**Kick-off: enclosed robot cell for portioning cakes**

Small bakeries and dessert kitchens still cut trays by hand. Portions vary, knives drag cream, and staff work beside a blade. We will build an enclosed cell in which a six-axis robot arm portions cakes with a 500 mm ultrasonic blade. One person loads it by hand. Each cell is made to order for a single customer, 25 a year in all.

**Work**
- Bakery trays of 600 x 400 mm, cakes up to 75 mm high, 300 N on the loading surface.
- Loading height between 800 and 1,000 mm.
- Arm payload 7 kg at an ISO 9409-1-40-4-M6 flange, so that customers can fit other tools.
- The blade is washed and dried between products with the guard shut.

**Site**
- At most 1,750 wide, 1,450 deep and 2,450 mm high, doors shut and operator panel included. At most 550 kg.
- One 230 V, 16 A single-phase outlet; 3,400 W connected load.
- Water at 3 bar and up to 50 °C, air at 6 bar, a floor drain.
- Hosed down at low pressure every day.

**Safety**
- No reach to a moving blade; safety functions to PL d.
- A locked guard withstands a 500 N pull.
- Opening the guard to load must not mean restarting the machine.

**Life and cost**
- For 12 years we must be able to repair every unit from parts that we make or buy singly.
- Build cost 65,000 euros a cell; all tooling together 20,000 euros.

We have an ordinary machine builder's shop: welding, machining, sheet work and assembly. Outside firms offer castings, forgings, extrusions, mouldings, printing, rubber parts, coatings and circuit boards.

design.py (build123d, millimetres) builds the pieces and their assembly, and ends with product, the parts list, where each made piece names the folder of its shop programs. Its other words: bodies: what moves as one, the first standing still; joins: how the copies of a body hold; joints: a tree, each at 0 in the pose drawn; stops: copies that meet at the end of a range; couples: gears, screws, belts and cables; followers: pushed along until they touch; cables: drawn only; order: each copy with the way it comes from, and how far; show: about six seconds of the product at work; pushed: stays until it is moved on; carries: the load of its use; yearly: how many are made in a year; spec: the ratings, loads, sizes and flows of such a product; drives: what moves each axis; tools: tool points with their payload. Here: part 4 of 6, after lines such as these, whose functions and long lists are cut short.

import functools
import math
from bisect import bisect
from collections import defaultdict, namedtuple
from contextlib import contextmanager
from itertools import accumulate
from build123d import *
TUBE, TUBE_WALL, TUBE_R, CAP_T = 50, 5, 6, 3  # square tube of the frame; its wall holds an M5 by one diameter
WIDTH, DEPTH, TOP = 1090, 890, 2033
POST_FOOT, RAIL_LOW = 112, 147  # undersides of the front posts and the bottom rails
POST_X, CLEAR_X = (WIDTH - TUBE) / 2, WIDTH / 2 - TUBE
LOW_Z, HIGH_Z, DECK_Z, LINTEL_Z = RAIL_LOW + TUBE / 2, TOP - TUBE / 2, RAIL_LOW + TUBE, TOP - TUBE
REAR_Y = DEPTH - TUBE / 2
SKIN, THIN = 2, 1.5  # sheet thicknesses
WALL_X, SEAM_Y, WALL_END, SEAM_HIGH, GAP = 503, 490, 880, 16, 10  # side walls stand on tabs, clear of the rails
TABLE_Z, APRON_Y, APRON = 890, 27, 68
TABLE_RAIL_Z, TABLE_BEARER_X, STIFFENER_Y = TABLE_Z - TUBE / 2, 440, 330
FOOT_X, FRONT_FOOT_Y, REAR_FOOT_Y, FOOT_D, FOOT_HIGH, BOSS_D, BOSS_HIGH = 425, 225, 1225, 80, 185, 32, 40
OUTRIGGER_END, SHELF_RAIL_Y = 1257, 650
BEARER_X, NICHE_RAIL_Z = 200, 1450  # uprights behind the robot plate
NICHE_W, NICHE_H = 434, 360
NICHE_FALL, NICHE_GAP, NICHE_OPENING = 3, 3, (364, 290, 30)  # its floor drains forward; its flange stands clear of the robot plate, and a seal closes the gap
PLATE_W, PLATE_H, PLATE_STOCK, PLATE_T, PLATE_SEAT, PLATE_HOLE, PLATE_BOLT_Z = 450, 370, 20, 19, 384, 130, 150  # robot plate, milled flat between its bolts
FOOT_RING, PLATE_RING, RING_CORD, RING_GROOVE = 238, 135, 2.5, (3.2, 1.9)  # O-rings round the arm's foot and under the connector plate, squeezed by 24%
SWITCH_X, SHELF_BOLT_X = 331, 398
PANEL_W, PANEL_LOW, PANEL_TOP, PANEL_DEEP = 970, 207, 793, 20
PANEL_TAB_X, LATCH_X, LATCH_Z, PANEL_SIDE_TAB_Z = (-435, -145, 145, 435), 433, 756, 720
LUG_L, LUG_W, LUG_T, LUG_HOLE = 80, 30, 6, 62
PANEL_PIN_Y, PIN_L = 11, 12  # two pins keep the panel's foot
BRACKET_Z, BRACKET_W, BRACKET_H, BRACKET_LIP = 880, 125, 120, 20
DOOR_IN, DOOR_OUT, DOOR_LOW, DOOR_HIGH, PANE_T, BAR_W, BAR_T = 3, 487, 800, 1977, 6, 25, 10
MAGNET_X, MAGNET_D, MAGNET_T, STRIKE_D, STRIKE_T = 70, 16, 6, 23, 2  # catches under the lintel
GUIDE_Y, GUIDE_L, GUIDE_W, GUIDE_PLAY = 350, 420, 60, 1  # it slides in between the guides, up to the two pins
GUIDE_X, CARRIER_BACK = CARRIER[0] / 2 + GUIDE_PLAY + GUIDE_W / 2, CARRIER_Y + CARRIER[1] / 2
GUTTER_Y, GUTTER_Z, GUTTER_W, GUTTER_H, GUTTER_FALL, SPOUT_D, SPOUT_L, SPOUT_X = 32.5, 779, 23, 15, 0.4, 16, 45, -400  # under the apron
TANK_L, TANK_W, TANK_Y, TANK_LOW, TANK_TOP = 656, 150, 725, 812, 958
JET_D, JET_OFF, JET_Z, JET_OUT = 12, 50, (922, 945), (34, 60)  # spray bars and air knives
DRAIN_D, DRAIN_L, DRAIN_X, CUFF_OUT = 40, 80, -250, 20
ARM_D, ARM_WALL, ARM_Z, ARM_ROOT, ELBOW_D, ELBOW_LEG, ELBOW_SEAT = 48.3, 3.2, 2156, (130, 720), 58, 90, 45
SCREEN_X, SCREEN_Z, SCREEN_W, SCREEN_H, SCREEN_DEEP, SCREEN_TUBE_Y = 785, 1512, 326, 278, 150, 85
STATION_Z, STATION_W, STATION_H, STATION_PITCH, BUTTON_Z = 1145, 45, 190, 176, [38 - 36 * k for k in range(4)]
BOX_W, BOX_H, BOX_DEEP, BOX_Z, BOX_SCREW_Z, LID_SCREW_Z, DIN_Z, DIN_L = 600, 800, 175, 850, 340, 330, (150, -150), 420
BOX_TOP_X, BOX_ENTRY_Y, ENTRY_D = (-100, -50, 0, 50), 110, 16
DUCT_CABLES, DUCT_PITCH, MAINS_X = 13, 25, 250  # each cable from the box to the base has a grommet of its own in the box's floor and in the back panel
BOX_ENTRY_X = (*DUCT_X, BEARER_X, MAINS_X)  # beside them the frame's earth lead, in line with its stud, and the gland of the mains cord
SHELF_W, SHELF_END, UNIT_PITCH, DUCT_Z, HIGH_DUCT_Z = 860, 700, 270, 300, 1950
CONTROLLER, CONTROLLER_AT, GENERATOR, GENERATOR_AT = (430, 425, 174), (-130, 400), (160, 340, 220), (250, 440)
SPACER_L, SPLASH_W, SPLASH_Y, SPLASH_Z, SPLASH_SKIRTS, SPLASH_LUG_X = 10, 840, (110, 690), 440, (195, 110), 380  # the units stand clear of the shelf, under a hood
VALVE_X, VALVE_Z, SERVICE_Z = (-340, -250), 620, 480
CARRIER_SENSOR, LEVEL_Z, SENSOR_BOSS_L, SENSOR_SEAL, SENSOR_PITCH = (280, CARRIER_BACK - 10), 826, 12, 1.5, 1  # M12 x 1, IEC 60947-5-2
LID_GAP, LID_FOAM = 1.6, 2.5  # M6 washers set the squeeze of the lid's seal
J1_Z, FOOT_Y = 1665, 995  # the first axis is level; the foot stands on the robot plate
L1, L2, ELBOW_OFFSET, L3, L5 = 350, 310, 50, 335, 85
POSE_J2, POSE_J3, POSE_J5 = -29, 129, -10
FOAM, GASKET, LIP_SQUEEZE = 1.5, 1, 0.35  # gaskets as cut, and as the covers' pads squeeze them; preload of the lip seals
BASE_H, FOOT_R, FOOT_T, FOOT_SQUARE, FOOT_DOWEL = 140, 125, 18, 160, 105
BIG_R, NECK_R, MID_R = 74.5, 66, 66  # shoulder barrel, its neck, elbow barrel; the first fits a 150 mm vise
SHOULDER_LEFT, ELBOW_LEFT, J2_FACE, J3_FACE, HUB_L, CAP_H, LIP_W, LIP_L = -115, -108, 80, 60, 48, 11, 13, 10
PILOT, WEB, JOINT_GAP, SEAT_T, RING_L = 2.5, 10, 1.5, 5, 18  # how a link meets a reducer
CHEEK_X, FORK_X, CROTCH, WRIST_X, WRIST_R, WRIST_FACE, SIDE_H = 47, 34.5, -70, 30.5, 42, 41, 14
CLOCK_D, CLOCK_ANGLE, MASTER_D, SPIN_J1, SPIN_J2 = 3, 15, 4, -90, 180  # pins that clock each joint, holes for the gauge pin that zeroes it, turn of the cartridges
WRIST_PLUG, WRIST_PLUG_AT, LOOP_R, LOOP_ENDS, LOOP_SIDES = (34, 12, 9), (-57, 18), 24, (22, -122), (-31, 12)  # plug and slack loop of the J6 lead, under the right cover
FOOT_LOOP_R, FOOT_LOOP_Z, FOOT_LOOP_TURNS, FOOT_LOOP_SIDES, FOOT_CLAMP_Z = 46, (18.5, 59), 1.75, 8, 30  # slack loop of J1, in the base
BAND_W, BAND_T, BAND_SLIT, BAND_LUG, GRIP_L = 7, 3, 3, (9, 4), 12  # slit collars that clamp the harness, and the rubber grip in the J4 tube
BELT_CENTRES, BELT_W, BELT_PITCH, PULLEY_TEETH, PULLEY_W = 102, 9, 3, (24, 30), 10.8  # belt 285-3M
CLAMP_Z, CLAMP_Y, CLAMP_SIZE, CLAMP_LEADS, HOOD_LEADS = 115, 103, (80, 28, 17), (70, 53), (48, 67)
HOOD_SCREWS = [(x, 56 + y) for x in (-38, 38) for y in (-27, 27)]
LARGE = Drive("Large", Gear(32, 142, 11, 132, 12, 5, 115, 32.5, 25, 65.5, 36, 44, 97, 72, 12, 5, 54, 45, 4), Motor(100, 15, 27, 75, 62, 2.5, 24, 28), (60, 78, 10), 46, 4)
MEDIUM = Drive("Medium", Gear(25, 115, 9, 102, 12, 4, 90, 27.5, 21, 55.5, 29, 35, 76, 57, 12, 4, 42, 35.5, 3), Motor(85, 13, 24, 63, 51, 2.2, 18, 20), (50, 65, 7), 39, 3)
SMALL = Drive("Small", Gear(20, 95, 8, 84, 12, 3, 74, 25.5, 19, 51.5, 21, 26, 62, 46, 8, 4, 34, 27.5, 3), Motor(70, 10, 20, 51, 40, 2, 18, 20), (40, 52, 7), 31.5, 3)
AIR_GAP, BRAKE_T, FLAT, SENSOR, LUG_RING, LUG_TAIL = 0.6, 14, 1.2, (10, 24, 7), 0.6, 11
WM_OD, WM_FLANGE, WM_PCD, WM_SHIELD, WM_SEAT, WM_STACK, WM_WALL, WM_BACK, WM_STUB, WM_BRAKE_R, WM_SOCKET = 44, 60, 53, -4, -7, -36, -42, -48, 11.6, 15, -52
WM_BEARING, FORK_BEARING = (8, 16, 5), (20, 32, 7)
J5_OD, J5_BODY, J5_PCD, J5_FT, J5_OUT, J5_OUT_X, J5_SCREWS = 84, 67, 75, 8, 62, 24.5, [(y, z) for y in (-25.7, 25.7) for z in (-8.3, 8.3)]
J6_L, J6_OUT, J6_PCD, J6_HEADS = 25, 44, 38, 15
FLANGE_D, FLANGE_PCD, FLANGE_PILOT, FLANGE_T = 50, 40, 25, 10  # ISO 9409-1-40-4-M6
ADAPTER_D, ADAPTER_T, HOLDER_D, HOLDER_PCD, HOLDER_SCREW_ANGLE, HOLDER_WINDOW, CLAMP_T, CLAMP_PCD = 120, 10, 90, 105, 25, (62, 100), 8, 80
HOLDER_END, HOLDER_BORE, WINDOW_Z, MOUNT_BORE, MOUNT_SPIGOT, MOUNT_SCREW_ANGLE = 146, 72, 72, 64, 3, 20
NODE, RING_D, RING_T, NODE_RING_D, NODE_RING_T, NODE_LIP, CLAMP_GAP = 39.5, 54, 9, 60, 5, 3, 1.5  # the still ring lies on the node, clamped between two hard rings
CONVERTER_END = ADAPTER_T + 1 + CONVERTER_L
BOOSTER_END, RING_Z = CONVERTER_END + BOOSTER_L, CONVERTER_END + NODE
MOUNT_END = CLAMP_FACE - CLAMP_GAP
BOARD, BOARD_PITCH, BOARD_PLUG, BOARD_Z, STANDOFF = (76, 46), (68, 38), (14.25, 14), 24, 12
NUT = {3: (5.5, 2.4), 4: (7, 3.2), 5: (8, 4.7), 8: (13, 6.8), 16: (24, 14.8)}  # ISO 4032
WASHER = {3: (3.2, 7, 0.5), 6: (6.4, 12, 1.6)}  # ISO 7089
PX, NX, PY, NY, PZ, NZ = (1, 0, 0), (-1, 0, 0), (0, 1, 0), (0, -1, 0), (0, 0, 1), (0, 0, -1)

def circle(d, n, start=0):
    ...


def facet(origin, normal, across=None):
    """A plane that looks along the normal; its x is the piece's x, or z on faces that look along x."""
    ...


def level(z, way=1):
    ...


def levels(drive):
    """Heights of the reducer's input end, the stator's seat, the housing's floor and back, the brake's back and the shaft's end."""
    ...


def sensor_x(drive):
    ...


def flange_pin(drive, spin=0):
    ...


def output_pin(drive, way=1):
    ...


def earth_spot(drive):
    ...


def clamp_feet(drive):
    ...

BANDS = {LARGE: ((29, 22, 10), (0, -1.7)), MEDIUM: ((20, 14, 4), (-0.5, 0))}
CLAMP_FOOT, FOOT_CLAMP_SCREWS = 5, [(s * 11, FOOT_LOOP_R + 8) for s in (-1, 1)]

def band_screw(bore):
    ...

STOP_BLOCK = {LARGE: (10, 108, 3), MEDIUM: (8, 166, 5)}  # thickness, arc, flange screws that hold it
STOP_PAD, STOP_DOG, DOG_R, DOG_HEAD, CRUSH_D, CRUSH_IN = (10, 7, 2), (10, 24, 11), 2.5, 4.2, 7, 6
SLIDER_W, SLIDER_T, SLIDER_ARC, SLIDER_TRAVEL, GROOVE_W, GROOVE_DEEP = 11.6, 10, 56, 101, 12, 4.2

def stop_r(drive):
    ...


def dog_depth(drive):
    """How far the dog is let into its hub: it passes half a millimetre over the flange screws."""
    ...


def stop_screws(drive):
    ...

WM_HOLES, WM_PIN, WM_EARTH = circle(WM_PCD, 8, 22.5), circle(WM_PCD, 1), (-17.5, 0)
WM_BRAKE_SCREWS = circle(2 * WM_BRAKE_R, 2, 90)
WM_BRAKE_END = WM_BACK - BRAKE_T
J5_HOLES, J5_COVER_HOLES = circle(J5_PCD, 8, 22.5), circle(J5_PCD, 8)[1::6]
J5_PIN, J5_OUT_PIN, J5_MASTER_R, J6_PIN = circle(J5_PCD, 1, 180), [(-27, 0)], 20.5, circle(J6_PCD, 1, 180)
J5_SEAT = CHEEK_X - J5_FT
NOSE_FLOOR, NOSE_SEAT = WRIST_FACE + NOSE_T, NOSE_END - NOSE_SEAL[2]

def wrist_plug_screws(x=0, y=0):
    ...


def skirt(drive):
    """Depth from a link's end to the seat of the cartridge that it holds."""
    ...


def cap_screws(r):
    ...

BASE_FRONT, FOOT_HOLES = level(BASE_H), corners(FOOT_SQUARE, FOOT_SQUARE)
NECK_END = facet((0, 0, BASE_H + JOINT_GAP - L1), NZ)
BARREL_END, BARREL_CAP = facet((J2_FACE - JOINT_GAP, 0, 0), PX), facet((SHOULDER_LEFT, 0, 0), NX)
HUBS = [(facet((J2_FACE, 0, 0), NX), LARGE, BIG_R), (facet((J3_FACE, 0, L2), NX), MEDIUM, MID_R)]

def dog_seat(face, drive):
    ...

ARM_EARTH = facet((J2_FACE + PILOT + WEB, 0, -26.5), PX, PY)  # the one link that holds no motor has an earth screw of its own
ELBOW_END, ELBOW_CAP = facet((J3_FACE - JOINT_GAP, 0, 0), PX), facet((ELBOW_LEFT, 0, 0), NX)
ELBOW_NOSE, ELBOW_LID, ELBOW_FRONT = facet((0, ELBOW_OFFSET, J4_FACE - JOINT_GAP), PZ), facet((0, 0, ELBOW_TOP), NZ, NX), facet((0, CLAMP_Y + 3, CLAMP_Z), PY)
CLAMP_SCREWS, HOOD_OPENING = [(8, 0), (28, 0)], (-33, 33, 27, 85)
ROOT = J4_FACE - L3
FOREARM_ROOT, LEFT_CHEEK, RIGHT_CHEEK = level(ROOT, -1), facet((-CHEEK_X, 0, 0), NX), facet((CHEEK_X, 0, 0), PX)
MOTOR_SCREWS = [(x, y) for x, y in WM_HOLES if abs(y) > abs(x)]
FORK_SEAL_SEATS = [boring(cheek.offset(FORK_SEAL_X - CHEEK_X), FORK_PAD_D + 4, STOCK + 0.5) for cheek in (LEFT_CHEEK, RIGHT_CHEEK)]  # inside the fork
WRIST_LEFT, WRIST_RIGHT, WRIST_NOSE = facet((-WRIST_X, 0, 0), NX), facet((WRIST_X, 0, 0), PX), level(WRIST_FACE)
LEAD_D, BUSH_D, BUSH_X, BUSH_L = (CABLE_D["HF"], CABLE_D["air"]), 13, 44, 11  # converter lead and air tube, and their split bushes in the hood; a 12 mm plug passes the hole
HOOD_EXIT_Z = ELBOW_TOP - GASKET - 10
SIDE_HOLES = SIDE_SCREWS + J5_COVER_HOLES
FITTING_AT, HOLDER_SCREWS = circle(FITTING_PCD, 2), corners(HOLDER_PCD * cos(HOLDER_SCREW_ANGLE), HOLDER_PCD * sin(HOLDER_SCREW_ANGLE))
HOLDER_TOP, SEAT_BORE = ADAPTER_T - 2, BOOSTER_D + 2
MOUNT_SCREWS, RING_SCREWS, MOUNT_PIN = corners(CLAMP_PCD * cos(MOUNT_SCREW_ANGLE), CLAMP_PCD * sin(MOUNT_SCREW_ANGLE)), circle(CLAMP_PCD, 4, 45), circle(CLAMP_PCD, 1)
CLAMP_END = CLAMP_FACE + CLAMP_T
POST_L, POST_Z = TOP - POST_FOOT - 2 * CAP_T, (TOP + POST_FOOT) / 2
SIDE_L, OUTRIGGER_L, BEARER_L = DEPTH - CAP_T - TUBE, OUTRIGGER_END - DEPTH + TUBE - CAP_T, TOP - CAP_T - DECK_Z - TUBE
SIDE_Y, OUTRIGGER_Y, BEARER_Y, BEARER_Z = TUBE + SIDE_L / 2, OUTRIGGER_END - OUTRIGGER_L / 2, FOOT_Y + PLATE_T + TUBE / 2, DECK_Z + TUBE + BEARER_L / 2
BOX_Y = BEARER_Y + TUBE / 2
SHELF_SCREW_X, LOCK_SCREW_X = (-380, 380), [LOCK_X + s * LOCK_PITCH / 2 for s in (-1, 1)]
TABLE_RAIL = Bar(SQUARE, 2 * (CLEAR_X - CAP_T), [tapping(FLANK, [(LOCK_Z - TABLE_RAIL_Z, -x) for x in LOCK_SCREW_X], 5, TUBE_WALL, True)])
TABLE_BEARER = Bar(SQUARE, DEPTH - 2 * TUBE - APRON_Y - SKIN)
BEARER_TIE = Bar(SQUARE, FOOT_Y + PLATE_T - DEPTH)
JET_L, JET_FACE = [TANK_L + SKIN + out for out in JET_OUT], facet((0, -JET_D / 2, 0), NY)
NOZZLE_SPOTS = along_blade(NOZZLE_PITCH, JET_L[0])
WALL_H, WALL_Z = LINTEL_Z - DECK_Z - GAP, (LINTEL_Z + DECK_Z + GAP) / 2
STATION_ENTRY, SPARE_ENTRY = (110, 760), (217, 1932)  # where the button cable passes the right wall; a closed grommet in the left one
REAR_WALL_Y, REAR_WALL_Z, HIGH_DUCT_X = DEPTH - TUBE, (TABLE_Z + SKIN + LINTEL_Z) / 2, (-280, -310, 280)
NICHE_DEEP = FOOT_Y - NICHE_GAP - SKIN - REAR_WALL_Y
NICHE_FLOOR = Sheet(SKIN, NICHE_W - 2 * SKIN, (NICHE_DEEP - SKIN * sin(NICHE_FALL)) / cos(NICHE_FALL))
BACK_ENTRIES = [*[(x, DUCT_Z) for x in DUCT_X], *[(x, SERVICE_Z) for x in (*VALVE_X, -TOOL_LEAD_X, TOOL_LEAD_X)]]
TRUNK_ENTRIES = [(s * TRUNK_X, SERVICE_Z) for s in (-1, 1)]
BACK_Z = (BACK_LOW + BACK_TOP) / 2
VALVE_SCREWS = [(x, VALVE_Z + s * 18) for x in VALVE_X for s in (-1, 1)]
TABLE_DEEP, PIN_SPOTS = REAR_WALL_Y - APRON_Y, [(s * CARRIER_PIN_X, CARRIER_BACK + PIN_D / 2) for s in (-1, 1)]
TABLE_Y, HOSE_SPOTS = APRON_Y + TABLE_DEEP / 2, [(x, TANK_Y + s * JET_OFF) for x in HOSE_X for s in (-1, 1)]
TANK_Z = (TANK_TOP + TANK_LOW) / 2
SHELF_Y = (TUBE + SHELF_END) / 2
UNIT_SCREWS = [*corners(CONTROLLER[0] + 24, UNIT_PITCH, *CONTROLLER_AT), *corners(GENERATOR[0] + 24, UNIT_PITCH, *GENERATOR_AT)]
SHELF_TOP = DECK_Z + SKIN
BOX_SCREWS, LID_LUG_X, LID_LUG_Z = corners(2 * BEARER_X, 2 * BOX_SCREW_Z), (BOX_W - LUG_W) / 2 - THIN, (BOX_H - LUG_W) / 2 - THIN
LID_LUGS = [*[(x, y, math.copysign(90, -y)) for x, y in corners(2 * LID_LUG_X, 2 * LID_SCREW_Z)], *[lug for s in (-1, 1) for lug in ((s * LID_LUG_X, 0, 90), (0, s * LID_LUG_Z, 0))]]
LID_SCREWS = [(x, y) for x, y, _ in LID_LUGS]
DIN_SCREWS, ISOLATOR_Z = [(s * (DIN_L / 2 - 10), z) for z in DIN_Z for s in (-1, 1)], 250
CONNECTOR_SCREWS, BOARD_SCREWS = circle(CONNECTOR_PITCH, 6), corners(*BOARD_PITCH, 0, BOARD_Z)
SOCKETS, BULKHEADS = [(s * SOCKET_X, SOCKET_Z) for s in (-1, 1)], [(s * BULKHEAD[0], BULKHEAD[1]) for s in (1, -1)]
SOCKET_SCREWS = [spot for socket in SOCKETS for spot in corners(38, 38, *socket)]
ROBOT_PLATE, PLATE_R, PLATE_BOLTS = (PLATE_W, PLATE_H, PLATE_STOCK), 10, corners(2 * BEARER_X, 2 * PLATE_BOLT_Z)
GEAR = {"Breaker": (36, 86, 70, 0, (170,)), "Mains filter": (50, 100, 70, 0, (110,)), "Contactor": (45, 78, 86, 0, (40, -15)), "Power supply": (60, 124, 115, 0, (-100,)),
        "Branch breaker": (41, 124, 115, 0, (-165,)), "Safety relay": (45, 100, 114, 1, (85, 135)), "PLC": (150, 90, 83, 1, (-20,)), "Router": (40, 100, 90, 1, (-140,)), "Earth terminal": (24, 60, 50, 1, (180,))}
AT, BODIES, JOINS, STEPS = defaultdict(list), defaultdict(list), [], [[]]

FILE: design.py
def heading(frame, way=PZ):
    return [round(c, 6) + 0 for c in (frame * Pos(*way)).position - frame.position]


def on(origin, normal=PZ, across=None):
    return facet(origin, normal, across).location


def copy(name, place, body="cabinet"):
    AT[name].append(place)
    BODIES[body].append(f"{name}-{len(AT[name])}")
    return BODIES[body][-1]


def step(copies, way=PZ, travel=0, **more):
    move = more if "path" in more else {"from": list(way), "travel": travel, **more}
    STEPS[-1].append({"put": list(copies), **(move if STEPS[-1] else {})})


def put(name, place, way=None, travel=60, body="cabinet", **more):
    """One copy, in a step of its own; it comes from its own +z unless a way is given."""
    one = copy(name, place, body)
    step([one], way or heading(place), travel, **more)
    return one


def screws(kind, m, length, plane, spots=((0, 0),), body="cabinet", singly=False, locked=False):
    """A joint screw is a cap screw of class 12.9, always locked; all others are stainless."""
    name = f"{kind} screw M{m}x{length}" + ", thread lock" * (locked or kind == "Joint")
    copies = [copy(name, plane * Pos(x, y, 0), body) for x, y in spots]
    for some in [[one] for one in copies] if singly else [copies]:
        step(some, heading(plane), length + 2 + 8 * singly)


@contextmanager
def bench(name, way=PZ, travel=0, **more):
    """What is put inside this is built aside, and goes in as one."""
    STEPS.append([])
    yield
    steps = STEPS.pop()
    STEPS[-1].append({"group": name, "steps": steps})
    step(["@" + name], way, travel, **more)


def join(how, one, *others):
    """On bearings, rings, magnets and tubes, "glue" is retaining compound."""
    JOINS.extend([one, other, how] for other in others)
    return one


def weld(one, *others):  # TIG
    return join("weld", one, *others)


def across(y, z):
    """A tube that runs from side to side, its flank to the front."""
    return on((0, y, z), NX, NY)


def lengthwise(x, y, z):
    return on((x, y, z), PY, NX)


def sleeves(m, plane, spots):
    """Into a tube, through its face that lies in the plane."""
    step([copy(f"Crush sleeve M{m}", plane * Pos(x, y, TUBE_WALL - TUBE)) for x, y in spots], heading(plane), TUBE)


def grommets(t, plane, spots):
    step([copy(f"Grommet for {t} mm", plane * Pos(x, y, 0)) for x, y in spots], heading(plane), 10)


SIDES = (-1, 1)
SENSORS = [on((*CARRIER_SENSOR, TABLE_Z), NZ), on((TANK_L / 2 + SKIN, TANK_Y, LEVEL_Z), PX)]  # carrier pushed home, tank level
FRAME_EARTH = on((BEARER_X, BOX_Y, 370), PY)
REAR_POST_X, TABLE_RAIL_Y = WALL_X - TUBE / 2, APRON_Y + SKIN + TUBE / 2
GUTTER_AT = Pos(0, GUTTER_Y, GUTTER_Z) * Rot(0, -GUTTER_FALL, 0)
MAGNET_Y, MAGNET_Z = PANE_T + BAR_T + STRIKE_T + MAGNET_T, LINTEL_Z - LUG_W / 2


def weld_frame():
    posts = [put(name, Pos(s * POST_X, TUBE / 2, POST_Z), PZ) for name, s in (("Left post", -1), ("Right post", 1))]
    sill = weld(put("Sill", across(TUBE / 2, LOW_Z), NY), *posts)
    low = [weld(put("Bottom side rail", lengthwise(s * POST_X, SIDE_Y, LOW_Z), PY), post) for s, post in zip(SIDES, posts)]
    foot_rail = weld(put("Foot rail", across(FRONT_FOOT_Y, LOW_Z), NZ), *low)
    weld(put("Shelf rail", across(SHELF_RAIL_Y, LOW_Z), PZ), *low)
    rear_low = weld(put("Cross rail", across(REAR_Y, LOW_Z), PY), *low)
    rear_posts = [weld(put("Rear post", Pos(s * REAR_POST_X, REAR_Y, (DECK_Z + LINTEL_Z) / 2), PY), rear_low) for s in SIDES]
    rear_rails = [weld(put("Rear rail", across(REAR_Y, z), PY), *rear_posts) for z in (TABLE_RAIL_Z, NICHE_RAIL_Z)]
    with bench("table rail", PY, 60):
        table_rail = put("Table rail", across(TABLE_RAIL_Y, TABLE_RAIL_Z))
        caps = [weld(put("Tube cap", on((s * TABLE_RAIL.length / 2, TABLE_RAIL_Y, TABLE_RAIL_Z), (s, 0, 0)), travel=10), table_rail) for s in SIDES]  # sealed all round
    for cap, post in zip(caps, posts):
        weld(cap, post)
    bearers = [weld(put("Table bearer", lengthwise(s * TABLE_BEARER_X, REAR_WALL_Y - TABLE_BEARER.length / 2, TABLE_RAIL_Z), PZ), table_rail, rear_rails[0]) for s in SIDES]
    stiffener = weld(put("Table stiffener", across(STIFFENER_Y, TABLE_RAIL_Z), PZ), *bearers)
    with bench("table", PZ, TOP - TABLE_Z + 100):
        table = put("Table", on((0, TABLE_Y, TABLE_Z + SKIN), NZ))
        for s in SIDES:
            weld(put("Carrier guide", lengthwise(s * GUIDE_X, GUIDE_Y, TABLE_Z + SKIN + 6), PZ), table)
        weld(put("Sensor boss", SENSORS[0], travel=10), table)
        for x, y in PIN_SPOTS:  # plug-welded from below
            weld(put("Carrier pin", Pos(x, y, TABLE_Z + SKIN), travel=10), table)
    weld(table, table_rail, stiffener, *bearers)
    with bench("tank", PZ, 170):
        tank = put("Tank", Pos(0, TANK_Y - SKIN / 2, TANK_LOW))
        back = weld(put("Tank back", on((0, TANK_Y + TANK_W / 2 - SKIN, TANK_Z), PY)), tank)
        drain = weld(put("Drain pipe", Pos(DRAIN_X, TANK_Y, TANK_LOW - DRAIN_L / 2), NZ), tank)
        end = weld(put("Tank end", on((TANK_L / 2, TANK_Y, TANK_Z), PX, PY)), tank, back)
        inlet = weld(put("Tank inlet end", on((-TANK_L / 2, TANK_Y, TANK_Z), NX, NY)), tank, back)
        bars = [(name, long, on(((TANK_L - long) / 2, TANK_Y + s * JET_OFF, z), PX, (0, 0, -s))) for name, long, z in zip(("Jet bar", "Air bar"), JET_L, JET_Z) for s in SIDES]
        jets = [weld(put(name, place, NX, long + 5), inlet, end) for name, long, place in bars]
    weld(table, tank, back, end, inlet)  # sealed all round
    with bench("gutter", NY, 60):
        gutter = put("Gutter", GUTTER_AT)
        spout = weld(put("Gutter spout", GUTTER_AT * Pos(SPOUT_X, 0, -SPOUT_L / 2), NZ, 10), gutter)
    weld(gutter, *posts)
    weld(put("Sensor boss", SENSORS[1], travel=10), end)
    rear_wall = weld(put("Rear wall", on((0, REAR_WALL_Y, REAR_WALL_Z), NY), PZ, TOP - TABLE_Z), *rear_posts, rear_rails[1], table)
    with bench("niche", PY, 60):
        hood = put("Niche hood", on((0, REAR_WALL_Y + NICHE_DEEP / 2, J1_Z + NICHE_H / 2), NZ))
        sill_edge = Pos(0, REAR_WALL_Y, J1_Z - NICHE_H / 2 + SKIN) * Rot(NICHE_FALL, 0, 0)
        floor = weld(put("Niche floor", sill_edge * Pos(0, NICHE_FLOOR.h / 2, -SKIN), NZ, 20), hood)
        weld(put("Niche flange", on((0, FOOT_Y - NICHE_GAP, J1_Z), NY), PY, 10), hood, floor)
    weld(rear_wall, hood, floor)  # sealed all round
    high = [weld(put("Top side rail", lengthwise(s * POST_X, SIDE_Y, HIGH_Z), PZ), post) for s, post in zip(SIDES, posts)]
    lintel = weld(put("Lintel", across(TUBE / 2, HIGH_Z), NY), *posts)
    sleeves(6, on((0, TUBE, HIGH_Z), PY), [(s * SWITCH_X, 0) for s in SIDES])
    weld(put("Roof bearer", across(ARM_ROOT[1], HIGH_Z), PZ), *high)
    rear_high = weld(put("Cross rail", across(REAR_Y, HIGH_Z), PY), *high, *rear_posts)
    outriggers = [weld(put("Outrigger", lengthwise(s * FOOT_X, OUTRIGGER_Y, DECK_Z + TUBE / 2), PZ), rear_low) for s in SIDES]
    tie = weld(put("Outrigger tie", across(BEARER_Y, DECK_Z + TUBE / 2), PZ), *outriggers)
    for s, post, outrigger, *rails in zip(SIDES, posts, outriggers, low, high):
        with bench(f"bearer {len(AT['Robot bearer']) + 1}", PY, 60):
            upright = put("Robot bearer", Pos(s * BEARER_X, BEARER_Y, BEARER_Z))
            sleeves(10, on((s * BEARER_X, BEARER_Y - TUBE / 2, J1_Z), NY), [(0, u * PLATE_BOLT_Z) for u in SIDES])
        weld(upright, tie)
        for z, rail in zip((TABLE_RAIL_Z, NICHE_RAIL_Z, HIGH_Z - CAP_T), (*rear_rails, rear_high)):
            weld(put("Bearer tie", lengthwise(s * BEARER_X, DEPTH + BEARER_TIE.length / 2, z), (s, 0, 0)), upright, rail)
        ends = [(post, (s * POST_X, TUBE / 2, TOP - CAP_T), PZ), (post, (s * POST_X, TUBE / 2, POST_FOOT + CAP_T), NZ), (upright, (s * BEARER_X, BEARER_Y, TOP - CAP_T), PZ),
                *[(rail, (s * POST_X, DEPTH - CAP_T, z), PY) for rail, z in zip(rails, (LOW_Z, HIGH_Z))],
                *[(outrigger, (s * FOOT_X, OUTRIGGER_Y + way[1] * OUTRIGGER_L / 2, DECK_Z + TUBE / 2), way) for way in (PY, NY)]]
        for tube, origin, way in ends:
            weld(put("Tube cap", on(origin, way), travel=10), tube)
        for tube, y, z in ((foot_rail, FRONT_FOOT_Y, RAIL_LOW), (outrigger, REAR_FOOT_Y, DECK_Z)):
            weld(put("Foot boss", Pos(s * FOOT_X, y, z), NZ, 10), tube)
        weld(put("Lug", on((s * (CLEAR_X - LUG_L / 2), PANEL_DEEP, LATCH_Z), PY, (-s, 0, 0)), NY), post)
        weld(put("Panel tab", on((s * (CLEAR_X - GAP / 2), 13, PANEL_SIDE_TAB_Z), PY, PZ), NY), post)
        weld(put("Side bracket", on((s * WIDTH / 2, BRACKET_W / 2 + 3, BRACKET_Z), (s, 0, 0), NY), travel=10), post)
    for x in PANEL_TAB_X:
        tab = weld(put("Panel tab", on((x, 13, DECK_Z + GAP / 2), PY), PZ), sill)
        if x in PANEL_TAB_X[::3]:
            weld(put(f"Dowel 6x{PIN_L}", Pos(x, PANEL_PIN_Y, PANEL_LOW), travel=10), tab)
    door_stop = weld(put("Lug", on((0, PANE_T + BAR_T, LINTEL_Z - LUG_W / 2), PY), NZ), lintel)
    for s in SIDES:
        weld(put("Lug", on((s * (MAGNET_X + LUG_HOLE - LUG_L / 2), MAGNET_Y, MAGNET_Z), PY, (-s, 0, 0)), NZ), lintel)
    weld(put("Earth stud", FRAME_EARTH, travel=10), upright)
    weld(put("Back panel", on((0, DEPTH + SKIN, BACK_Z), NY), PY), *rear_posts)
    for s, side, post, rear_post, *rails in zip(SIDES, ("Left", "Right"), posts, rear_posts, low, high):
        for part, y, end in (("front", (TUBE + SEAM_Y) / 2, post), ("rear", (SEAM_Y + WALL_END) / 2, rear_post)):
            weld(put(f"{side} {part} wall", on((s * WALL_X, y, WALL_Z), (s, 0, 0), (0, s, 0)), travel=30), end, table, *rails)
    grommets(SKIN, Pos(0, 0, TABLE_Z), HOSE_SPOTS)
    for jet, (name, long, place) in zip(jets, bars):
        elbow = on((TANK_L / 2 - long, place.position.Y, place.position.Z), NX, NZ)
        join("press", put("Tube coupler", elbow, path=[[-JET_OUT[1], 0, 0], [0, 0, 120]]), jet)  # pushed on; its grab ring bites the tube
        if name == "Jet bar":
            step([copy("Fan nozzle", place * JET_FACE.location * Pos(*spot, 0)) for spot in NOZZLE_SPOTS], heading(place, NY), 6)
    join("clamp", put("Spout cuff", GUTTER_AT * on((SPOUT_X, 0, -SPOUT_L), NZ), travel=35), spout)
    join("clamp", put("Hose cuff", on((DRAIN_X, TANK_Y, TANK_LOW - DRAIN_L), NZ), travel=35), drain)
    for place in SENSORS:
        put("Bonded seal", place * Pos(0, 0, SENSOR_BOSS_L), travel=5)
        put("Proximity sensor", place, travel=18)
    for s in SIDES:
        for y, z in ((FRONT_FOOT_Y, RAIL_LOW), (REAR_FOOT_Y, DECK_Z)):
            with bench(f"foot {len(AT['Foot stem']) + 1}", NZ, 90):
                step([copy(name, Pos(s * FOOT_X, y, 0)) for name in ("Levelling foot", "Foot stem")], PZ, 0)
                put("Nut M16", Pos(s * FOOT_X, y, z - BOSS_HIGH - NUT[16][1]), travel=100)
    return door_stop


# The arm's links, as it stands: each frame has its z along the link
BASE = Location((0, FOOT_Y, J1_Z), (90, 0, 0))
SHOULDER = BASE * Pos(0, 0, L1)
UPPER_ARM = SHOULDER * Rot(POSE_J2, 0, 0)
ELBOW = UPPER_ARM * Pos(0, 0, L2) * Rot(POSE_J3, 0, 0)
FOREARM = ELBOW * Pos(0, ELBOW_OFFSET, L3)
WRIST = FOREARM * Rot(POSE_J5, 0, 0)
TOOL = WRIST * Pos(0, 0, L5)


def cartridge_frame(link, end, drive, spin=0):
    return link * end.offset(SEAT_T - skirt(drive)).location * Rot(0, 0, spin)


# joint: drive, frame, the link that holds it, the link that its output is screwed to, ratio
CARTRIDGES = {"J1": (LARGE, cartridge_frame(SHOULDER, NECK_END, LARGE, SPIN_J1), "shoulder", "cabinet", 100), "J2": (LARGE, cartridge_frame(SHOULDER, BARREL_END, LARGE, SPIN_J2), "shoulder", "upper arm", 100),
              "J3": (MEDIUM, cartridge_frame(ELBOW, ELBOW_END, MEDIUM), "elbow", "upper arm", 80), "J4": (SMALL, cartridge_frame(ELBOW, ELBOW_NOSE, SMALL), "elbow", "forearm", 80)}

J5_GEAR = FOREARM * facet((-J5_SEAT, 0, 0), PX).location
J5_MOTOR = FOREARM * facet((-CHEEK_X, 0, -BELT_CENTRES), NX, NZ).location
J6_MOTOR = WRIST * Pos(0, 0, NOSE_FLOOR - WM_SEAT)
COUPLER_Y = ELBOW_FRONT.origin.Y + CLAMP_SIZE[2] / 2
MOTORS, COUPLES = {}, []


def fit_bearing(size, place, way, inner_body, outer_body):
    name = "Bearing {}x{}x{}".format(*size)
    rings = [copy(name + " inner ring", place, inner_body), copy(name + " outer ring", place, outer_body)]
    step(rings, way, 70)
    return rings


def fit_stator(name, place, housing, way, body):
    stator = [copy(f"{name} stator {part}", place, body) for part in ("stack", "windings")]
    step(stator, way, 70)
    return join("glue", stator[0], housing)


def clock(length, plane, spots, deep, host, body):
    """Drives a spring pin so deep into the host. The next piece goes on over it, in one way only."""
    join("press", put(f"Spring pin {CLOCK_D}x{length}", plane * Pos(*spots[0], length - deep), travel=deep + 2, body=body), host)


def earth(place, body):
    put("Earth lug", place, travel=5, body=body)
    screws("Button", 3, 6, place * Pos(0, 0, LUG_RING), body=body, locked=True)


def close_band(name, clamp, place, bore, body="cabinet"):
    x, half = band_screw(bore), BAND_SLIT / 2 + BAND_LUG[1]
    join("clamp", put(f"{name} harness wrap", place, heading(place, NZ), 10, body), clamp)
    screws("Cap", 3, 16, place * on((x, half, 0), PY), body=body, locked=True)
    put("Nut M3", place * on((x, -half, 0), NY), travel=8, body=body)


def cartridge_earth(joint):
    drive, at = CARTRIDGES[joint][:2]
    return at * on((*earth_spot(drive)[0], levels(drive).brake), NZ, NY)


def wrist_earth(at):
    return at * on((*WM_EARTH, WM_BACK), NZ, NX) * Rot(0, 0, 8)


def fit_cartridge(joint, link, turned_by):
    """Builds a drive on the bench and screws it into its link. turned_by: the frame of the web that its output carries."""
    drive, at, body, out_body, ratio = CARTRIDGES[joint]
    g, z, name, rotor = drive.gear, levels(drive), drive.name, joint + " rotor"
    up, down, stopped = heading(at), heading(at, NZ), drive in STOP_BLOCK
    pin, stands = (24, g.ft + 3) if stopped else (16, g.ft - 2)  # it clocks the motor housing, the reducer and the stop block
    clock(pin, at * Pos(0, 0, -SEAT_T), flange_pin(drive), pin - stands - SEAT_T, link, body)
    with bench(joint + " drive", up, 120):
        gear = [copy(f"{joint} reducer housing", at, body), copy(f"{joint} reducer output", turned_by, out_body), copy(f"{joint} reducer input", at, rotor)]
        step(gear, up, 0)
        with bench(joint + " rotor", down, 20):
            shaft = put(f"{name} rotor shaft", at, body=rotor)
            magnets = join("glue", put(f"{name} magnet rotor", at * Pos(0, 0, z.stack), down, 70, rotor), shaft)
        screws("Joint", g.im, 8, at * level(z.input - 4, -1).location, circle(g.ipcd, 6), rotor)
        with bench(joint + " stator", down, 110):
            housing = put(f"{name} motor housing", at, body=body)
            inner, outer = fit_bearing(drive.bearing, at * Pos(0, 0, z.back + 2), up, rotor, body)
            join("glue", outer, housing)
            stator = fit_stator(name, at * Pos(0, 0, z.stack), housing, up, body)
        join("glue", inner, shaft)
        step([copy(f"{name} brake", at, body), copy(f"{name} brake disc", at, rotor)], down, 30)
        screws("Joint", drive.brake_m, 20, at * level(z.brake, -1).location, circle(2 * drive.brake_r, 4, 45), body)
        join("glue", put(f"{name} encoder ring", at, down, 10, rotor), shaft)
        for piece, angle in (("Encoder reader", 0), ("Motor connector", 180)):
            seat = at * Rot(0, 0, angle) * Pos(sensor_x(drive), 0, z.brake) * Rot(180, 0, 0)
            put(piece, seat, travel=10, body=body)
            screws("Joint", 3, 10, seat * Pos(0, 0, SENSOR[2] - 1), [(0, -8.5), (0, 8.5)], body)
        earth(cartridge_earth(joint), body)
        if joint in ("J1", "J3"):
            bore, middle = BANDS[drive]
            with bench(joint + " harness clamp", down, 20):
                clamp = put(f"{name} harness clamp", at, body=body)
                close_band(name, clamp, at * Pos(*middle, z.end - 1 - BAND_W / 2), bore, body)
            screws("Joint", 3, 10, at * level(z.brake - CLAMP_FOOT, -1).location, [(x, -y) for x, y in clamp_feet(drive)], body)
    length, flange, spots = {5: 25, 4: 20, 3: 18}[g.m], at * Pos(0, 0, g.ft), circle(g.pcd, g.n)
    if stopped:
        t, arc, count = STOP_BLOCK[drive]
        with bench(joint + " stop", up, 15):
            stop = put(f"{name} stop block", flange, body=body)
            for s in SIDES:
                end = flange * Rot(0, 0, s * arc / 2) * on((stop_r(drive), 0, t - STOP_PAD[1] / 2), (0, s, 0))
                join("glue", put("Stop pad", end, travel=5, body=body), stop)
        screws("Joint", g.m, length + 5, flange * Pos(0, 0, t / 2), stop_screws(drive), body)
        spots = circle(g.pcd, g.n, 180 / g.n * (count + 1))[:g.n - count]
    screws("Joint", g.m, length, flange, spots, body)
    clock(16, turned_by * Pos(0, 0, g.outz), output_pin(drive), 6, gear[1], out_body)
    MOTORS[joint] = [stator, magnets]
    COUPLES.append({"follows": rotor, "drive": joint, "ratio": -ratio, "between": [gear[2], gear[1]], "unit": True})


def web_frame(link, face, drive):
    """The frame of a reducer's output that is screwed to this face."""
    return link * face.location * Rot(180, 0, 0) * Pos(0, 0, PILOT - drive.gear.outz)


def seal_joint(joint, link):
    drive, at, body = CARTRIDGES[joint][:3]
    join("glue", put(f"{drive.name} face seal", at * Pos(0, 0, drive.gear.outz - PILOT - JOINT_GAP), travel=10, body=body), link)


def screw_web(at, drive, link, body):
    g = drive.gear
    screws("Joint", g.om, 16, at * Pos(0, 0, g.outz + WEB), circle(g.opcd, g.on), body)
    join("glue", put(f"{drive.name} cable tube", at, travel=135, body=body), link)


def fit_cap(name, r, plane, body):
    put(name + " gasket", plane, travel=5, body=body)
    put(name + " cap", plane * Pos(0, 0, GASKET), travel=10, body=body)
    screws("Button", 4, 12, plane * Pos(0, 0, GASKET + 5), cap_screws(r), body)


def fit_wrist_motor(joint, at, body, travel):
    rotor, up, down = joint + " rotor", heading(at), heading(at, NZ)
    with bench(joint + " motor", up, travel):
        housing = put("Wrist motor housing", at, body=body)
        inner, outer = fit_bearing(WM_BEARING, at * Pos(0, 0, WM_WALL - 5), up, rotor, body)
        join("glue", outer, housing)
        stator = fit_stator("Wrist", at * Pos(0, 0, WM_STACK), housing, up, body)
        with bench(joint + " rotor", up, 75):
            shaft = put("Wrist motor shaft", at, body=rotor)
            magnets = join("glue", put("Wrist magnet rotor", at * Pos(0, 0, WM_STACK), down, 70, rotor), shaft)
        with bench(joint + " shield", up, 25):
            shield = put("Wrist motor shield", at, body=body)
            front, outer = fit_bearing(WM_BEARING, at * Pos(0, 0, -6), down, rotor, body)
        join("glue", outer, shield)
        join("glue", shaft, inner, front)
        earth(wrist_earth(at), body)
        step([copy("Wrist brake", at, body), copy("Wrist brake disc", at, rotor)], down, 25)
        join("glue", put("Wrist encoder ring", at, down, 10, rotor), shaft)
        put("Wrist encoder", at, down, 25, body)
        screws("Joint", 3, 25, at * level(WM_BRAKE_END - 5, -1).location, WM_BRAKE_SCREWS, body)
    MOTORS[joint] = [stator, magnets]
    return shaft


def build_arm():
    webs = {"J1": web_frame(BASE, BASE_FRONT, LARGE), "J2": web_frame(UPPER_ARM, HUBS[0][0], LARGE), "J3": web_frame(UPPER_ARM, HUBS[1][0], MEDIUM), "J4": web_frame(FOREARM, FOREARM_ROOT, SMALL)}
    shoulder = put("Shoulder", SHOULDER, body="shoulder")
    for joint in ("J1", "J2"):
        fit_cartridge(joint, shoulder, webs[joint])
        seal_joint(joint, shoulder)
    put("Stop slider", BASE * Pos(0, 0, BASE_H - GROOVE_DEEP), PY, 20, "J1 stop")
    screw_web(webs["J1"], LARGE, put("Base", BASE, PY, 20), "cabinet")
    with bench("upper arm", PX, 20):
        upper_arm = put("Upper arm", UPPER_ARM, body="upper arm")
        for face, drive, _ in HUBS:
            seat = UPPER_ARM * dog_seat(face, drive).offset(-dog_depth(drive)).location
            put("Stop dog", seat, travel=10, body="upper arm")
            screws("Joint", 4, 16, seat * Pos(0, 0, STOP_DOG[2] - DOG_HEAD), body="upper arm")
    screw_web(webs["J2"], LARGE, upper_arm, "upper arm")
    earth(UPPER_ARM * ARM_EARTH.location * Rot(0, 0, 90), "upper arm")
    with bench("elbow", NX, 20):
        elbow = put("Elbow", ELBOW, body="elbow")
        for joint in ("J3", "J4"):
            fit_cartridge(joint, elbow, webs[joint])
            seal_joint(joint, elbow)
    screw_web(webs["J3"], MEDIUM, upper_arm, "upper arm")
    forearm = put("Forearm", FOREARM, travel=20, body="forearm")
    screw_web(webs["J4"], SMALL, forearm, "forearm")
    join("press", put("Cable grip", FOREARM * Pos(0, 0, ROOT + 4 - GRIP_L), travel=GRIP_L + 14, body="forearm"), "Small cable tube-1")
    join("press", put("Fork plug", FOREARM * Pos(0, 0, CROTCH), travel=10, body="forearm"), forearm)
    for cheek, seat in zip((LEFT_CHEEK, RIGHT_CHEEK), FORK_SEAL_SEATS):
        place = FOREARM * seat.plane.location * Rot(180, 0, 0)
        join("glue", put("Fork seal", place, body="forearm", path=[[10 * c for c in heading(place)], [100 * c for c in heading(FOREARM)]]), forearm)
        clock(12, FOREARM * cheek.offset(-J5_FT).location, J5_PIN, 5, forearm, "forearm")
    with bench("wrist", heading(FOREARM), 100):
        wrist = put("Wrist", WRIST, body="wrist")
        inner, outer = fit_bearing(FORK_BEARING, WRIST * WRIST_RIGHT.offset(-FORK_BEARING[2]).location, PX, "forearm", "wrist")
        join("glue", outer, wrist)
        clock(12, WRIST * WRIST_LEFT.offset(J5_OUT_X - WRIST_X).location, J5_OUT_PIN, 6.5, wrist, "wrist")
        clock(20, WRIST * WRIST_NOSE.location, WM_PIN, 5, wrist, "wrist")
        nose = join("glue", put("Wrist nose", WRIST, travel=20, body="wrist"), wrist)  # bedded in sealant
        shaft = fit_wrist_motor("J6", J6_MOTOR, "wrist", 120)  # its lead is plugged in through the fork bearing once the wrist is in the fork, and the trunnion goes over it
        gear = [copy("J6 reducer housing", J6_MOTOR, "wrist"), copy("J6 reducer output", J6_MOTOR, "tool"), copy("J6 reducer input", J6_MOTOR, "J6 rotor")]
        step(gear, heading(WRIST), 40)
        join("glue", gear[2], shaft)  # the flat drives, retaining compound takes the wave generator's thrust
        screws("Joint", 3, 30, J6_MOTOR * Pos(0, 0, J6_HEADS), WM_HOLES, "wrist")
        clock(12, J6_MOTOR * Pos(0, 0, J6_L), J6_PIN, 5, gear[1], "tool")
        with bench("tool flange", heading(TOOL), 10):  # its pin is pressed in on an anvil, which spares the J6 bearing
            flange = put("Tool flange", TOOL, body="tool")
            join("press", put("Flange diamond pin", TOOL * Pos(FLANGE_PCD / 2, 0, -6), travel=10, body="tool"), flange)
        screws("Joint", 3, 10, TOOL * Pos(0, 0, -4.5), circle(J6_PCD, 8, 22.5), "tool")
        join("press", put("Nose seal", WRIST * Pos(0, 0, NOSE_SEAT), travel=15, body="wrist"), nose)
        COUPLES.append({"follows": "J6 rotor", "drive": "J6", "ratio": -50, "between": [gear[2], gear[1]], "unit": True})
    gear = [copy("J5 reducer housing", J5_GEAR, "forearm"), copy("J5 reducer output", WRIST * facet((-J5_SEAT, 0, 0), PX).location, "wrist"), copy("J5 reducer input", J5_GEAR, "J5 input")]
    step(gear, NX, 30)
    screws("Joint", 3, 10, J5_GEAR * level(3.3 - J5_FT, -1).location, J5_HOLES, "forearm")
    screws("Joint", 4, 55, WRIST * WRIST_RIGHT.offset(-6).location, [(z, y) for y, z in J5_SCREWS], "wrist")
    trunnion = FOREARM * facet((J5_SEAT, 0, 0), NX).location
    join("glue", put("Trunnion", trunnion, PX, 30, "forearm"), inner)
    join("press", put("Cable bush", trunnion, PX, 30, "forearm"), "Trunnion-1")
    screws("Joint", 3, 10, trunnion * level(3.3 - J5_FT, -1).location, J5_HOLES, "forearm")
    plug_seat = FOREARM * RIGHT_CHEEK.location * Pos(*WRIST_PLUG_AT, 0)
    put("Wrist connector", plug_seat, travel=15, body="forearm")
    screws("Button", 3, 8, plug_seat * Pos(0, 0, 3), wrist_plug_screws(), "forearm", locked=True)
    shaft = fit_wrist_motor("J5", J5_MOTOR, "forearm", 80)
    step([copy("Washer M3", J5_MOTOR * Pos(x, y, 0), "forearm") for x, y in MOTOR_SCREWS], NX, 10)
    screws("Joint", 3, 12, J5_MOTOR * Pos(0, 0, WASHER[3][2]), MOTOR_SCREWS, "forearm")  # tightened once the motor is drawn back against the belt
    with bench("belt drive", NX, 15):
        small = put("Motor pulley", J5_MOTOR * Pos(0, 0, WM_STUB - PULLEY_W), body="J5 rotor")
        large = put("Reducer pulley", J5_GEAR * Pos(0, 0, -J5_FT - WM_STUB), NX, 15, "J5 input")
        belt = put("Timing belt", J5_MOTOR * Rot(0, 0, 180) * Pos(0, 0, WM_STUB - (PULLEY_W + BELT_W) / 2), NX, 15, "forearm", in_place="wound")
    join("glue", small, shaft)  # the flats drive, retaining compound holds
    join("glue", large, gear[2])
    COUPLES.append({"follows": "J5 input", "drive": "J5", "ratio": -80, "between": [gear[2], gear[1]], "unit": True})
    COUPLES.append({"follows": "J5 rotor", "drive": "J5 input", "between": [small, large], "belt": belt})
    for cheek in (LEFT_CHEEK, RIGHT_CHEEK):
        seat = FOREARM * cheek.location
        put("Forearm gasket", seat, travel=15, body="forearm")
        put("Forearm cover", seat * Pos(0, 0, GASKET), travel=15, body="forearm")
        screws("Button", 3, 10, seat * Pos(0, 0, GASKET + 4), SIDE_HOLES, "forearm")
    fit_cap("Shoulder", BIG_R, SHOULDER * BARREL_CAP.location, "shoulder")
    fit_cap("Elbow", MID_R, ELBOW * ELBOW_CAP.location, "elbow")
    for name, (face, _, r) in zip(("Shoulder", "Elbow"), HUBS):
        fit_cap(name, r, UPPER_ARM * facet(face.origin + Vector(HUB_L, 0, 0), PX).location, "upper arm")
    lid = ELBOW * ELBOW_LID.location
    put("Hood gasket", lid * Pos(0, 56, 0), travel=5, body="elbow")
    with bench("hood", heading(lid), 10):
        hood = put("Elbow hood", ELBOW, body="elbow")
        for y, d in zip(HOOD_LEADS, LEAD_D):
            join("press", put(f"Lead bush {d}", ELBOW * on((BUSH_X, y, HOOD_EXIT_Z), PX), travel=15, body="elbow"), hood)
    screws("Button", 4, 12, lid * Pos(0, 0, GASKET + 5), HOOD_SCREWS, "elbow")
    with bench("lead clamp", heading(ELBOW, PY), 10):
        put("Lead clamp", ELBOW * ELBOW_FRONT.location, body="elbow")
        for x in CLAMP_LEADS:
            put("Lead coupler", ELBOW * Pos(x, COUPLER_Y, CLAMP_Z + CLAMP_SIZE[1] / 2), travel=40, body="elbow")
            put("Coupler nut", ELBOW * on((x, COUPLER_Y, CLAMP_Z - CLAMP_SIZE[1] / 2), NZ), travel=10, body="elbow")
    screws("Button", 4, 10, ELBOW * ELBOW_FRONT.offset(5.5).location, CLAMP_SCREWS, "elbow")


def mount_arm():
    plate = BASE * Pos(0, 0, -PLATE_T)
    put("Robot plate", plate, PX, 700)
    screws("Cap", 10, 70, BASE * level(-PLATE_T - TUBE, -1).location, PLATE_BOLTS, locked=True)
    for s, name in zip(SIDES, ("Dowel 8x20", "Diamond dowel")):
        join("press", put(name, BASE * Pos(s * FOOT_DOWEL, 0, -11), travel=15), "Robot plate-1")
    join("press", put("Niche seal", BASE, travel=170), "Niche flange-1")
    with bench("arm", NY, 1000):
        build_arm()
        put("Foot O-ring", BASE * Pos(0, 0, RING_GROOVE[1] / 2), PY, 5)
    screws("Cap", 8, 35, BASE * level(-PLATE_T, -1).location, FOOT_HOLES, locked=True)  # from behind the cabinet; the thread lock seals their holes
    put("Plate O-ring", plate * Pos(0, 0, RING_GROOVE[1] / 2), PY, 5)
    back = on((0, FOOT_Y + PLATE_T, J1_Z), PY, NX)
    with bench("connector plate", PY, 80):
        put("Connector plate", back)
        inside = back * Rot(0, 180, 0)
        step([copy("Standoff", inside * Pos(x, y, 0)) for x, y in BOARD_SCREWS], NY, 10)
        with bench("foot harness clamp", NY, 20):
            collar = BASE * on((0, FOOT_LOOP_R, FOOT_CLAMP_Z), PX, PY)
            clamp = put("Foot harness clamp", collar)
            close_band("Foot", clamp, collar, BANDS[LARGE][0])
        screws("Button", 4, 8, plate * Pos(0, 0, CLAMP_FOOT), FOOT_CLAMP_SCREWS, locked=True)
        put("Brake board", inside * Pos(0, BOARD_Z, STANDOFF), path=[[0, -1, 0], [0, 0, -60]])
        screws("Button", 3, 6, inside * Pos(0, 0, STANDOFF + 1.6), BOARD_SCREWS)
        step([copy("Arm socket", back * Pos(x, y, 3)) for x, y in SOCKETS], PY, 20)
        screws("Cap", 3, 8, back * Pos(0, 0, 7), SOCKET_SCREWS)
        step([copy("Lead fitting", back * Pos(x, y, 3)) for x, y in BULKHEADS], PY, 12)
    screws("Button", 5, 10, back * Pos(0, 0, 3), CONNECTOR_SCREWS)


def fit_tool():
    down, up = heading(TOOL), heading(TOOL, NZ)
    with bench("adapter", down, 15):
        put("Tool adapter", TOOL, body="tool")
        step([copy("Lead fitting", TOOL * Pos(x, y, 0) * Rot(180, 0, 0), "tool") for x, y in FITTING_AT], up, 12)
    screws("Button", 6, 16, TOOL * Pos(0, 0, ADAPTER_T - 3.3), circle(FLANGE_PCD, 4, 45), "tool", True, locked=True)
    holder = put("Tool holder", TOOL, down, 15, "tool")
    screws("Cap", 5, 12, TOOL * Pos(0, 0, HOLDER_TOP + 6), HOLDER_SCREWS, "tool", True, locked=True)
    clock(12, TOOL * Pos(0, 0, HOLDER_END), MOUNT_PIN, 7, holder, "tool")
    with bench("stack", down, 140):
        put("Booster mount", TOOL, body="tool")
        put("Node ring", TOOL * Pos(0, 0, RING_Z - RING_T / 2), down, 20, "tool")
        put("Booster", TOOL, down, 60, "tool")
        put("Node ring", TOOL * on((0, 0, RING_Z + RING_T / 2), NZ), down, 50, "tool")
        put("Clamp ring", TOOL, down, 50, "tool")
        put("Stack stud", TOOL * Pos(0, 0, CONVERTER_END + 12), up, 15, "tool")
        put("Converter", TOOL, up, 15, "tool")
        screws("Cap", 4, 16, TOOL * Pos(0, 0, CLAMP_END - 2), RING_SCREWS, "tool", locked=True)  # tightened once the converter's sockets face a window
    screws("Cap", 4, 45, TOOL * Pos(0, 0, MOUNT_END), MOUNT_SCREWS, "tool", True, locked=True)
    put("Stack stud", TOOL * Pos(0, 0, BOOSTER_END + 12), down, 15, "tool")
    put("Blade", TOOL * Pos(0, 0, BOOSTER_END), down, 15, "tool")  # the angle at which it comes tight is taught as J6's offset


BOX = on((0, BOX_Y, BOX_Z), PY)  # its y points down
PLATE_UP = THIN + SPACER_L
BOX_EARTH, LID_EARTH = on((250, BOX_Y + THIN, 570), PY), on((250, BOX_Y + BOX_DEEP + LID_GAP, 640), NY)
LID_INSIDE = BOX * level(BOX_DEEP + LID_GAP, -1).location


def gear_frame(name, k=0):
    return BOX * Pos(GEAR[name][4][k], -DIN_Z[GEAR[name][3]], PLATE_UP + SKIN)


def fit_controls():
    shelf = on((0, SHELF_Y, DECK_Z + SKIN), NZ)
    sleeves(8, on((0, TUBE, LOW_Z), PY), [(s * SHELF_BOLT_X, 0) for s in SIDES])
    with bench("shelf", path=[[0, 0, 60], [0, -750, 0]]):
        sheet = put("Shelf", shelf)
        for s in SIDES:
            weld(put("Lug", on((s * SPLASH_LUG_X, SPLASH_Y[0] + THIN, SHELF_TOP + LUG_L / 2), PY, PZ), PZ, 10), sheet)
        step([copy("Spacer", Pos(x, y, SHELF_TOP)) for x, y in UNIT_SCREWS], PZ, 10)
        for name, spot in (("Robot drive unit", CONTROLLER_AT), ("Ultrasonic generator", GENERATOR_AT)):
            put(name, Pos(*spot, SHELF_TOP + SPACER_L), travel=10)
        screws("Button", 5, 25, Pos(0, 0, SHELF_TOP + SPACER_L + 3), UNIT_SCREWS)
        step([copy("Nut M5", on((x, y, DECK_Z), NZ)) for x, y in UNIT_SCREWS], NZ, 10)
    screws("Button", 5, 10, Pos(0, SHELF_RAIL_Y, DECK_Z + SKIN), [(x, 0) for x in SHELF_SCREW_X])
    screws("Button", 8, 60, on((0, 0, LOW_Z), NY), [(s * SHELF_BOLT_X, 0) for s in SIDES])
    step([copy("Nut M8", on((s * SHELF_BOLT_X, TUBE + SKIN, LOW_Z), PY)) for s in SIDES], PY, 10)
    put("Splash hood", on((0, sum(SPLASH_Y) / 2, SPLASH_Z), NZ), path=[[0, 0, 120], [0, -750, 0]])
    screws("Button", 6, 10, on((0, SPLASH_Y[0], SHELF_TOP + LUG_HOLE), NY), [(s * SPLASH_LUG_X, 0) for s in SIDES])
    back = on((0, DEPTH + SKIN, 0), NY)
    for name, x in zip(("Water valve", "Air valve"), VALVE_X):
        put(name, back * Pos(x, VALVE_Z, SKIN), travel=10)
    screws("Button", 5, 10, on((0, DEPTH + SKIN, 0), PY, NX), [(-x, z) for x, z in VALVE_SCREWS])
    grommets(SKIN, back, BACK_ENTRIES)
    step([copy("Split grommet", back * Pos(x, z, 0)) for x, z in TRUNK_ENTRIES], NY, 10)
    grommets(SKIN, on((0, REAR_WALL_Y, HIGH_DUCT_Z), NY), [(x, 0) for x in HIGH_DUCT_X])
    grommets(SKIN, on((WALL_X, 0, 0), PX, PY), [STATION_ENTRY])
    grommets(SKIN, on((-WALL_X - SKIN, 0, 0), PX, PY), [SPARE_ENTRY])
    with bench("electrical box", PY, 100):
        box = put("Electrical box", BOX)
        top = weld(put("Box top", Pos(0, BOX_Y + BOX_DEEP / 2, BOX_Z + BOX_H / 2 - THIN), PZ, 10), box)
        bottom = weld(put("Box floor", Pos(0, BOX_Y + BOX_DEEP / 2, BOX_Z - BOX_H / 2), NZ, 10), box)
        for x, y, angle in LID_LUGS:
            wall = box if x else top if y < 0 else bottom
            weld(put("Lug", BOX * Pos(x, y, BOX_DEEP - LUG_T) * Rot(0, 0, angle) * Pos(LUG_L / 2 - LUG_HOLE, 0, 0), travel=10), wall)
        floor = on((0, BOX_Y + BOX_ENTRY_Y, BOX_Z - BOX_H / 2), PZ)
        grommets(THIN, floor, [(x, 0) for x in BOX_ENTRY_X[:-1]])
        put("Cable gland", floor * Pos(MAINS_X, 0, 0), NZ, 15)
        put("Gland nut", floor * Pos(MAINS_X, 0, THIN), PZ, 15)
        grommets(THIN, on((0, BOX_Y + BOX_ENTRY_Y, BOX_Z + BOX_H / 2), NZ), [(x, 0) for x in BOX_TOP_X])
        weld(put("Earth stud", BOX_EARTH, travel=10), box)
        side = on((BOX_W / 2, BOX_Y + 90, BOX_Z + ISOLATOR_Z), PX)
        put("Isolator", side, travel=10)
        screws("Button", 5, 12, side * level(-THIN, -1).location, [(-35, 0), (35, 0)])
    step([copy("Spacer", BOX * Pos(x, y, THIN)) for x, y in BOX_SCREWS], PY, 180)
    with bench("backplate", PY, 180):
        put("Backplate", BOX * Pos(0, 0, PLATE_UP))
        for k, z in enumerate(DIN_Z):
            with bench(f"rail {k + 1}", PY, 10):
                rail = put("DIN rail", BOX * Pos(0, -z, PLATE_UP + SKIN))
                for name, (*_, row, places) in GEAR.items():
                    for n in range(len(places) * (row == k)):
                        join("snap", put(name, gear_frame(name, n), travel=10), rail)
        screws("Button", 4, 8, BOX * Pos(0, 0, PLATE_UP + SKIN + 1), DIN_SCREWS)
        step([copy("Nut M4", BOX * on((x, y, PLATE_UP), NZ)) for x, y in DIN_SCREWS], NY, 10)
    screws("Cap", 5, 20, BOX * Pos(0, 0, PLATE_UP + SKIN), BOX_SCREWS)
    with bench("lid", PY, 30):
        lid = put("Box lid", LID_INSIDE * Pos(0, 0, -THIN))
        weld(put("Earth stud", LID_EARTH, travel=10), lid)
        for name, x, y in (("Lid seal", 0, 0), *[("Washer M6", *spot) for spot in LID_SCREWS]):
            join("glue", put(name, LID_INSIDE * Pos(x, y, 0), travel=20), lid)
    screws("Button", 6, 10, BOX * Pos(0, 0, BOX_DEEP + LID_GAP + THIN), LID_SCREWS)


SCREEN, STATION = on((SCREEN_X, 0, SCREEN_Z), NY), on((WIDTH / 2 + STATION_W / 2, 0, STATION_Z), NY)
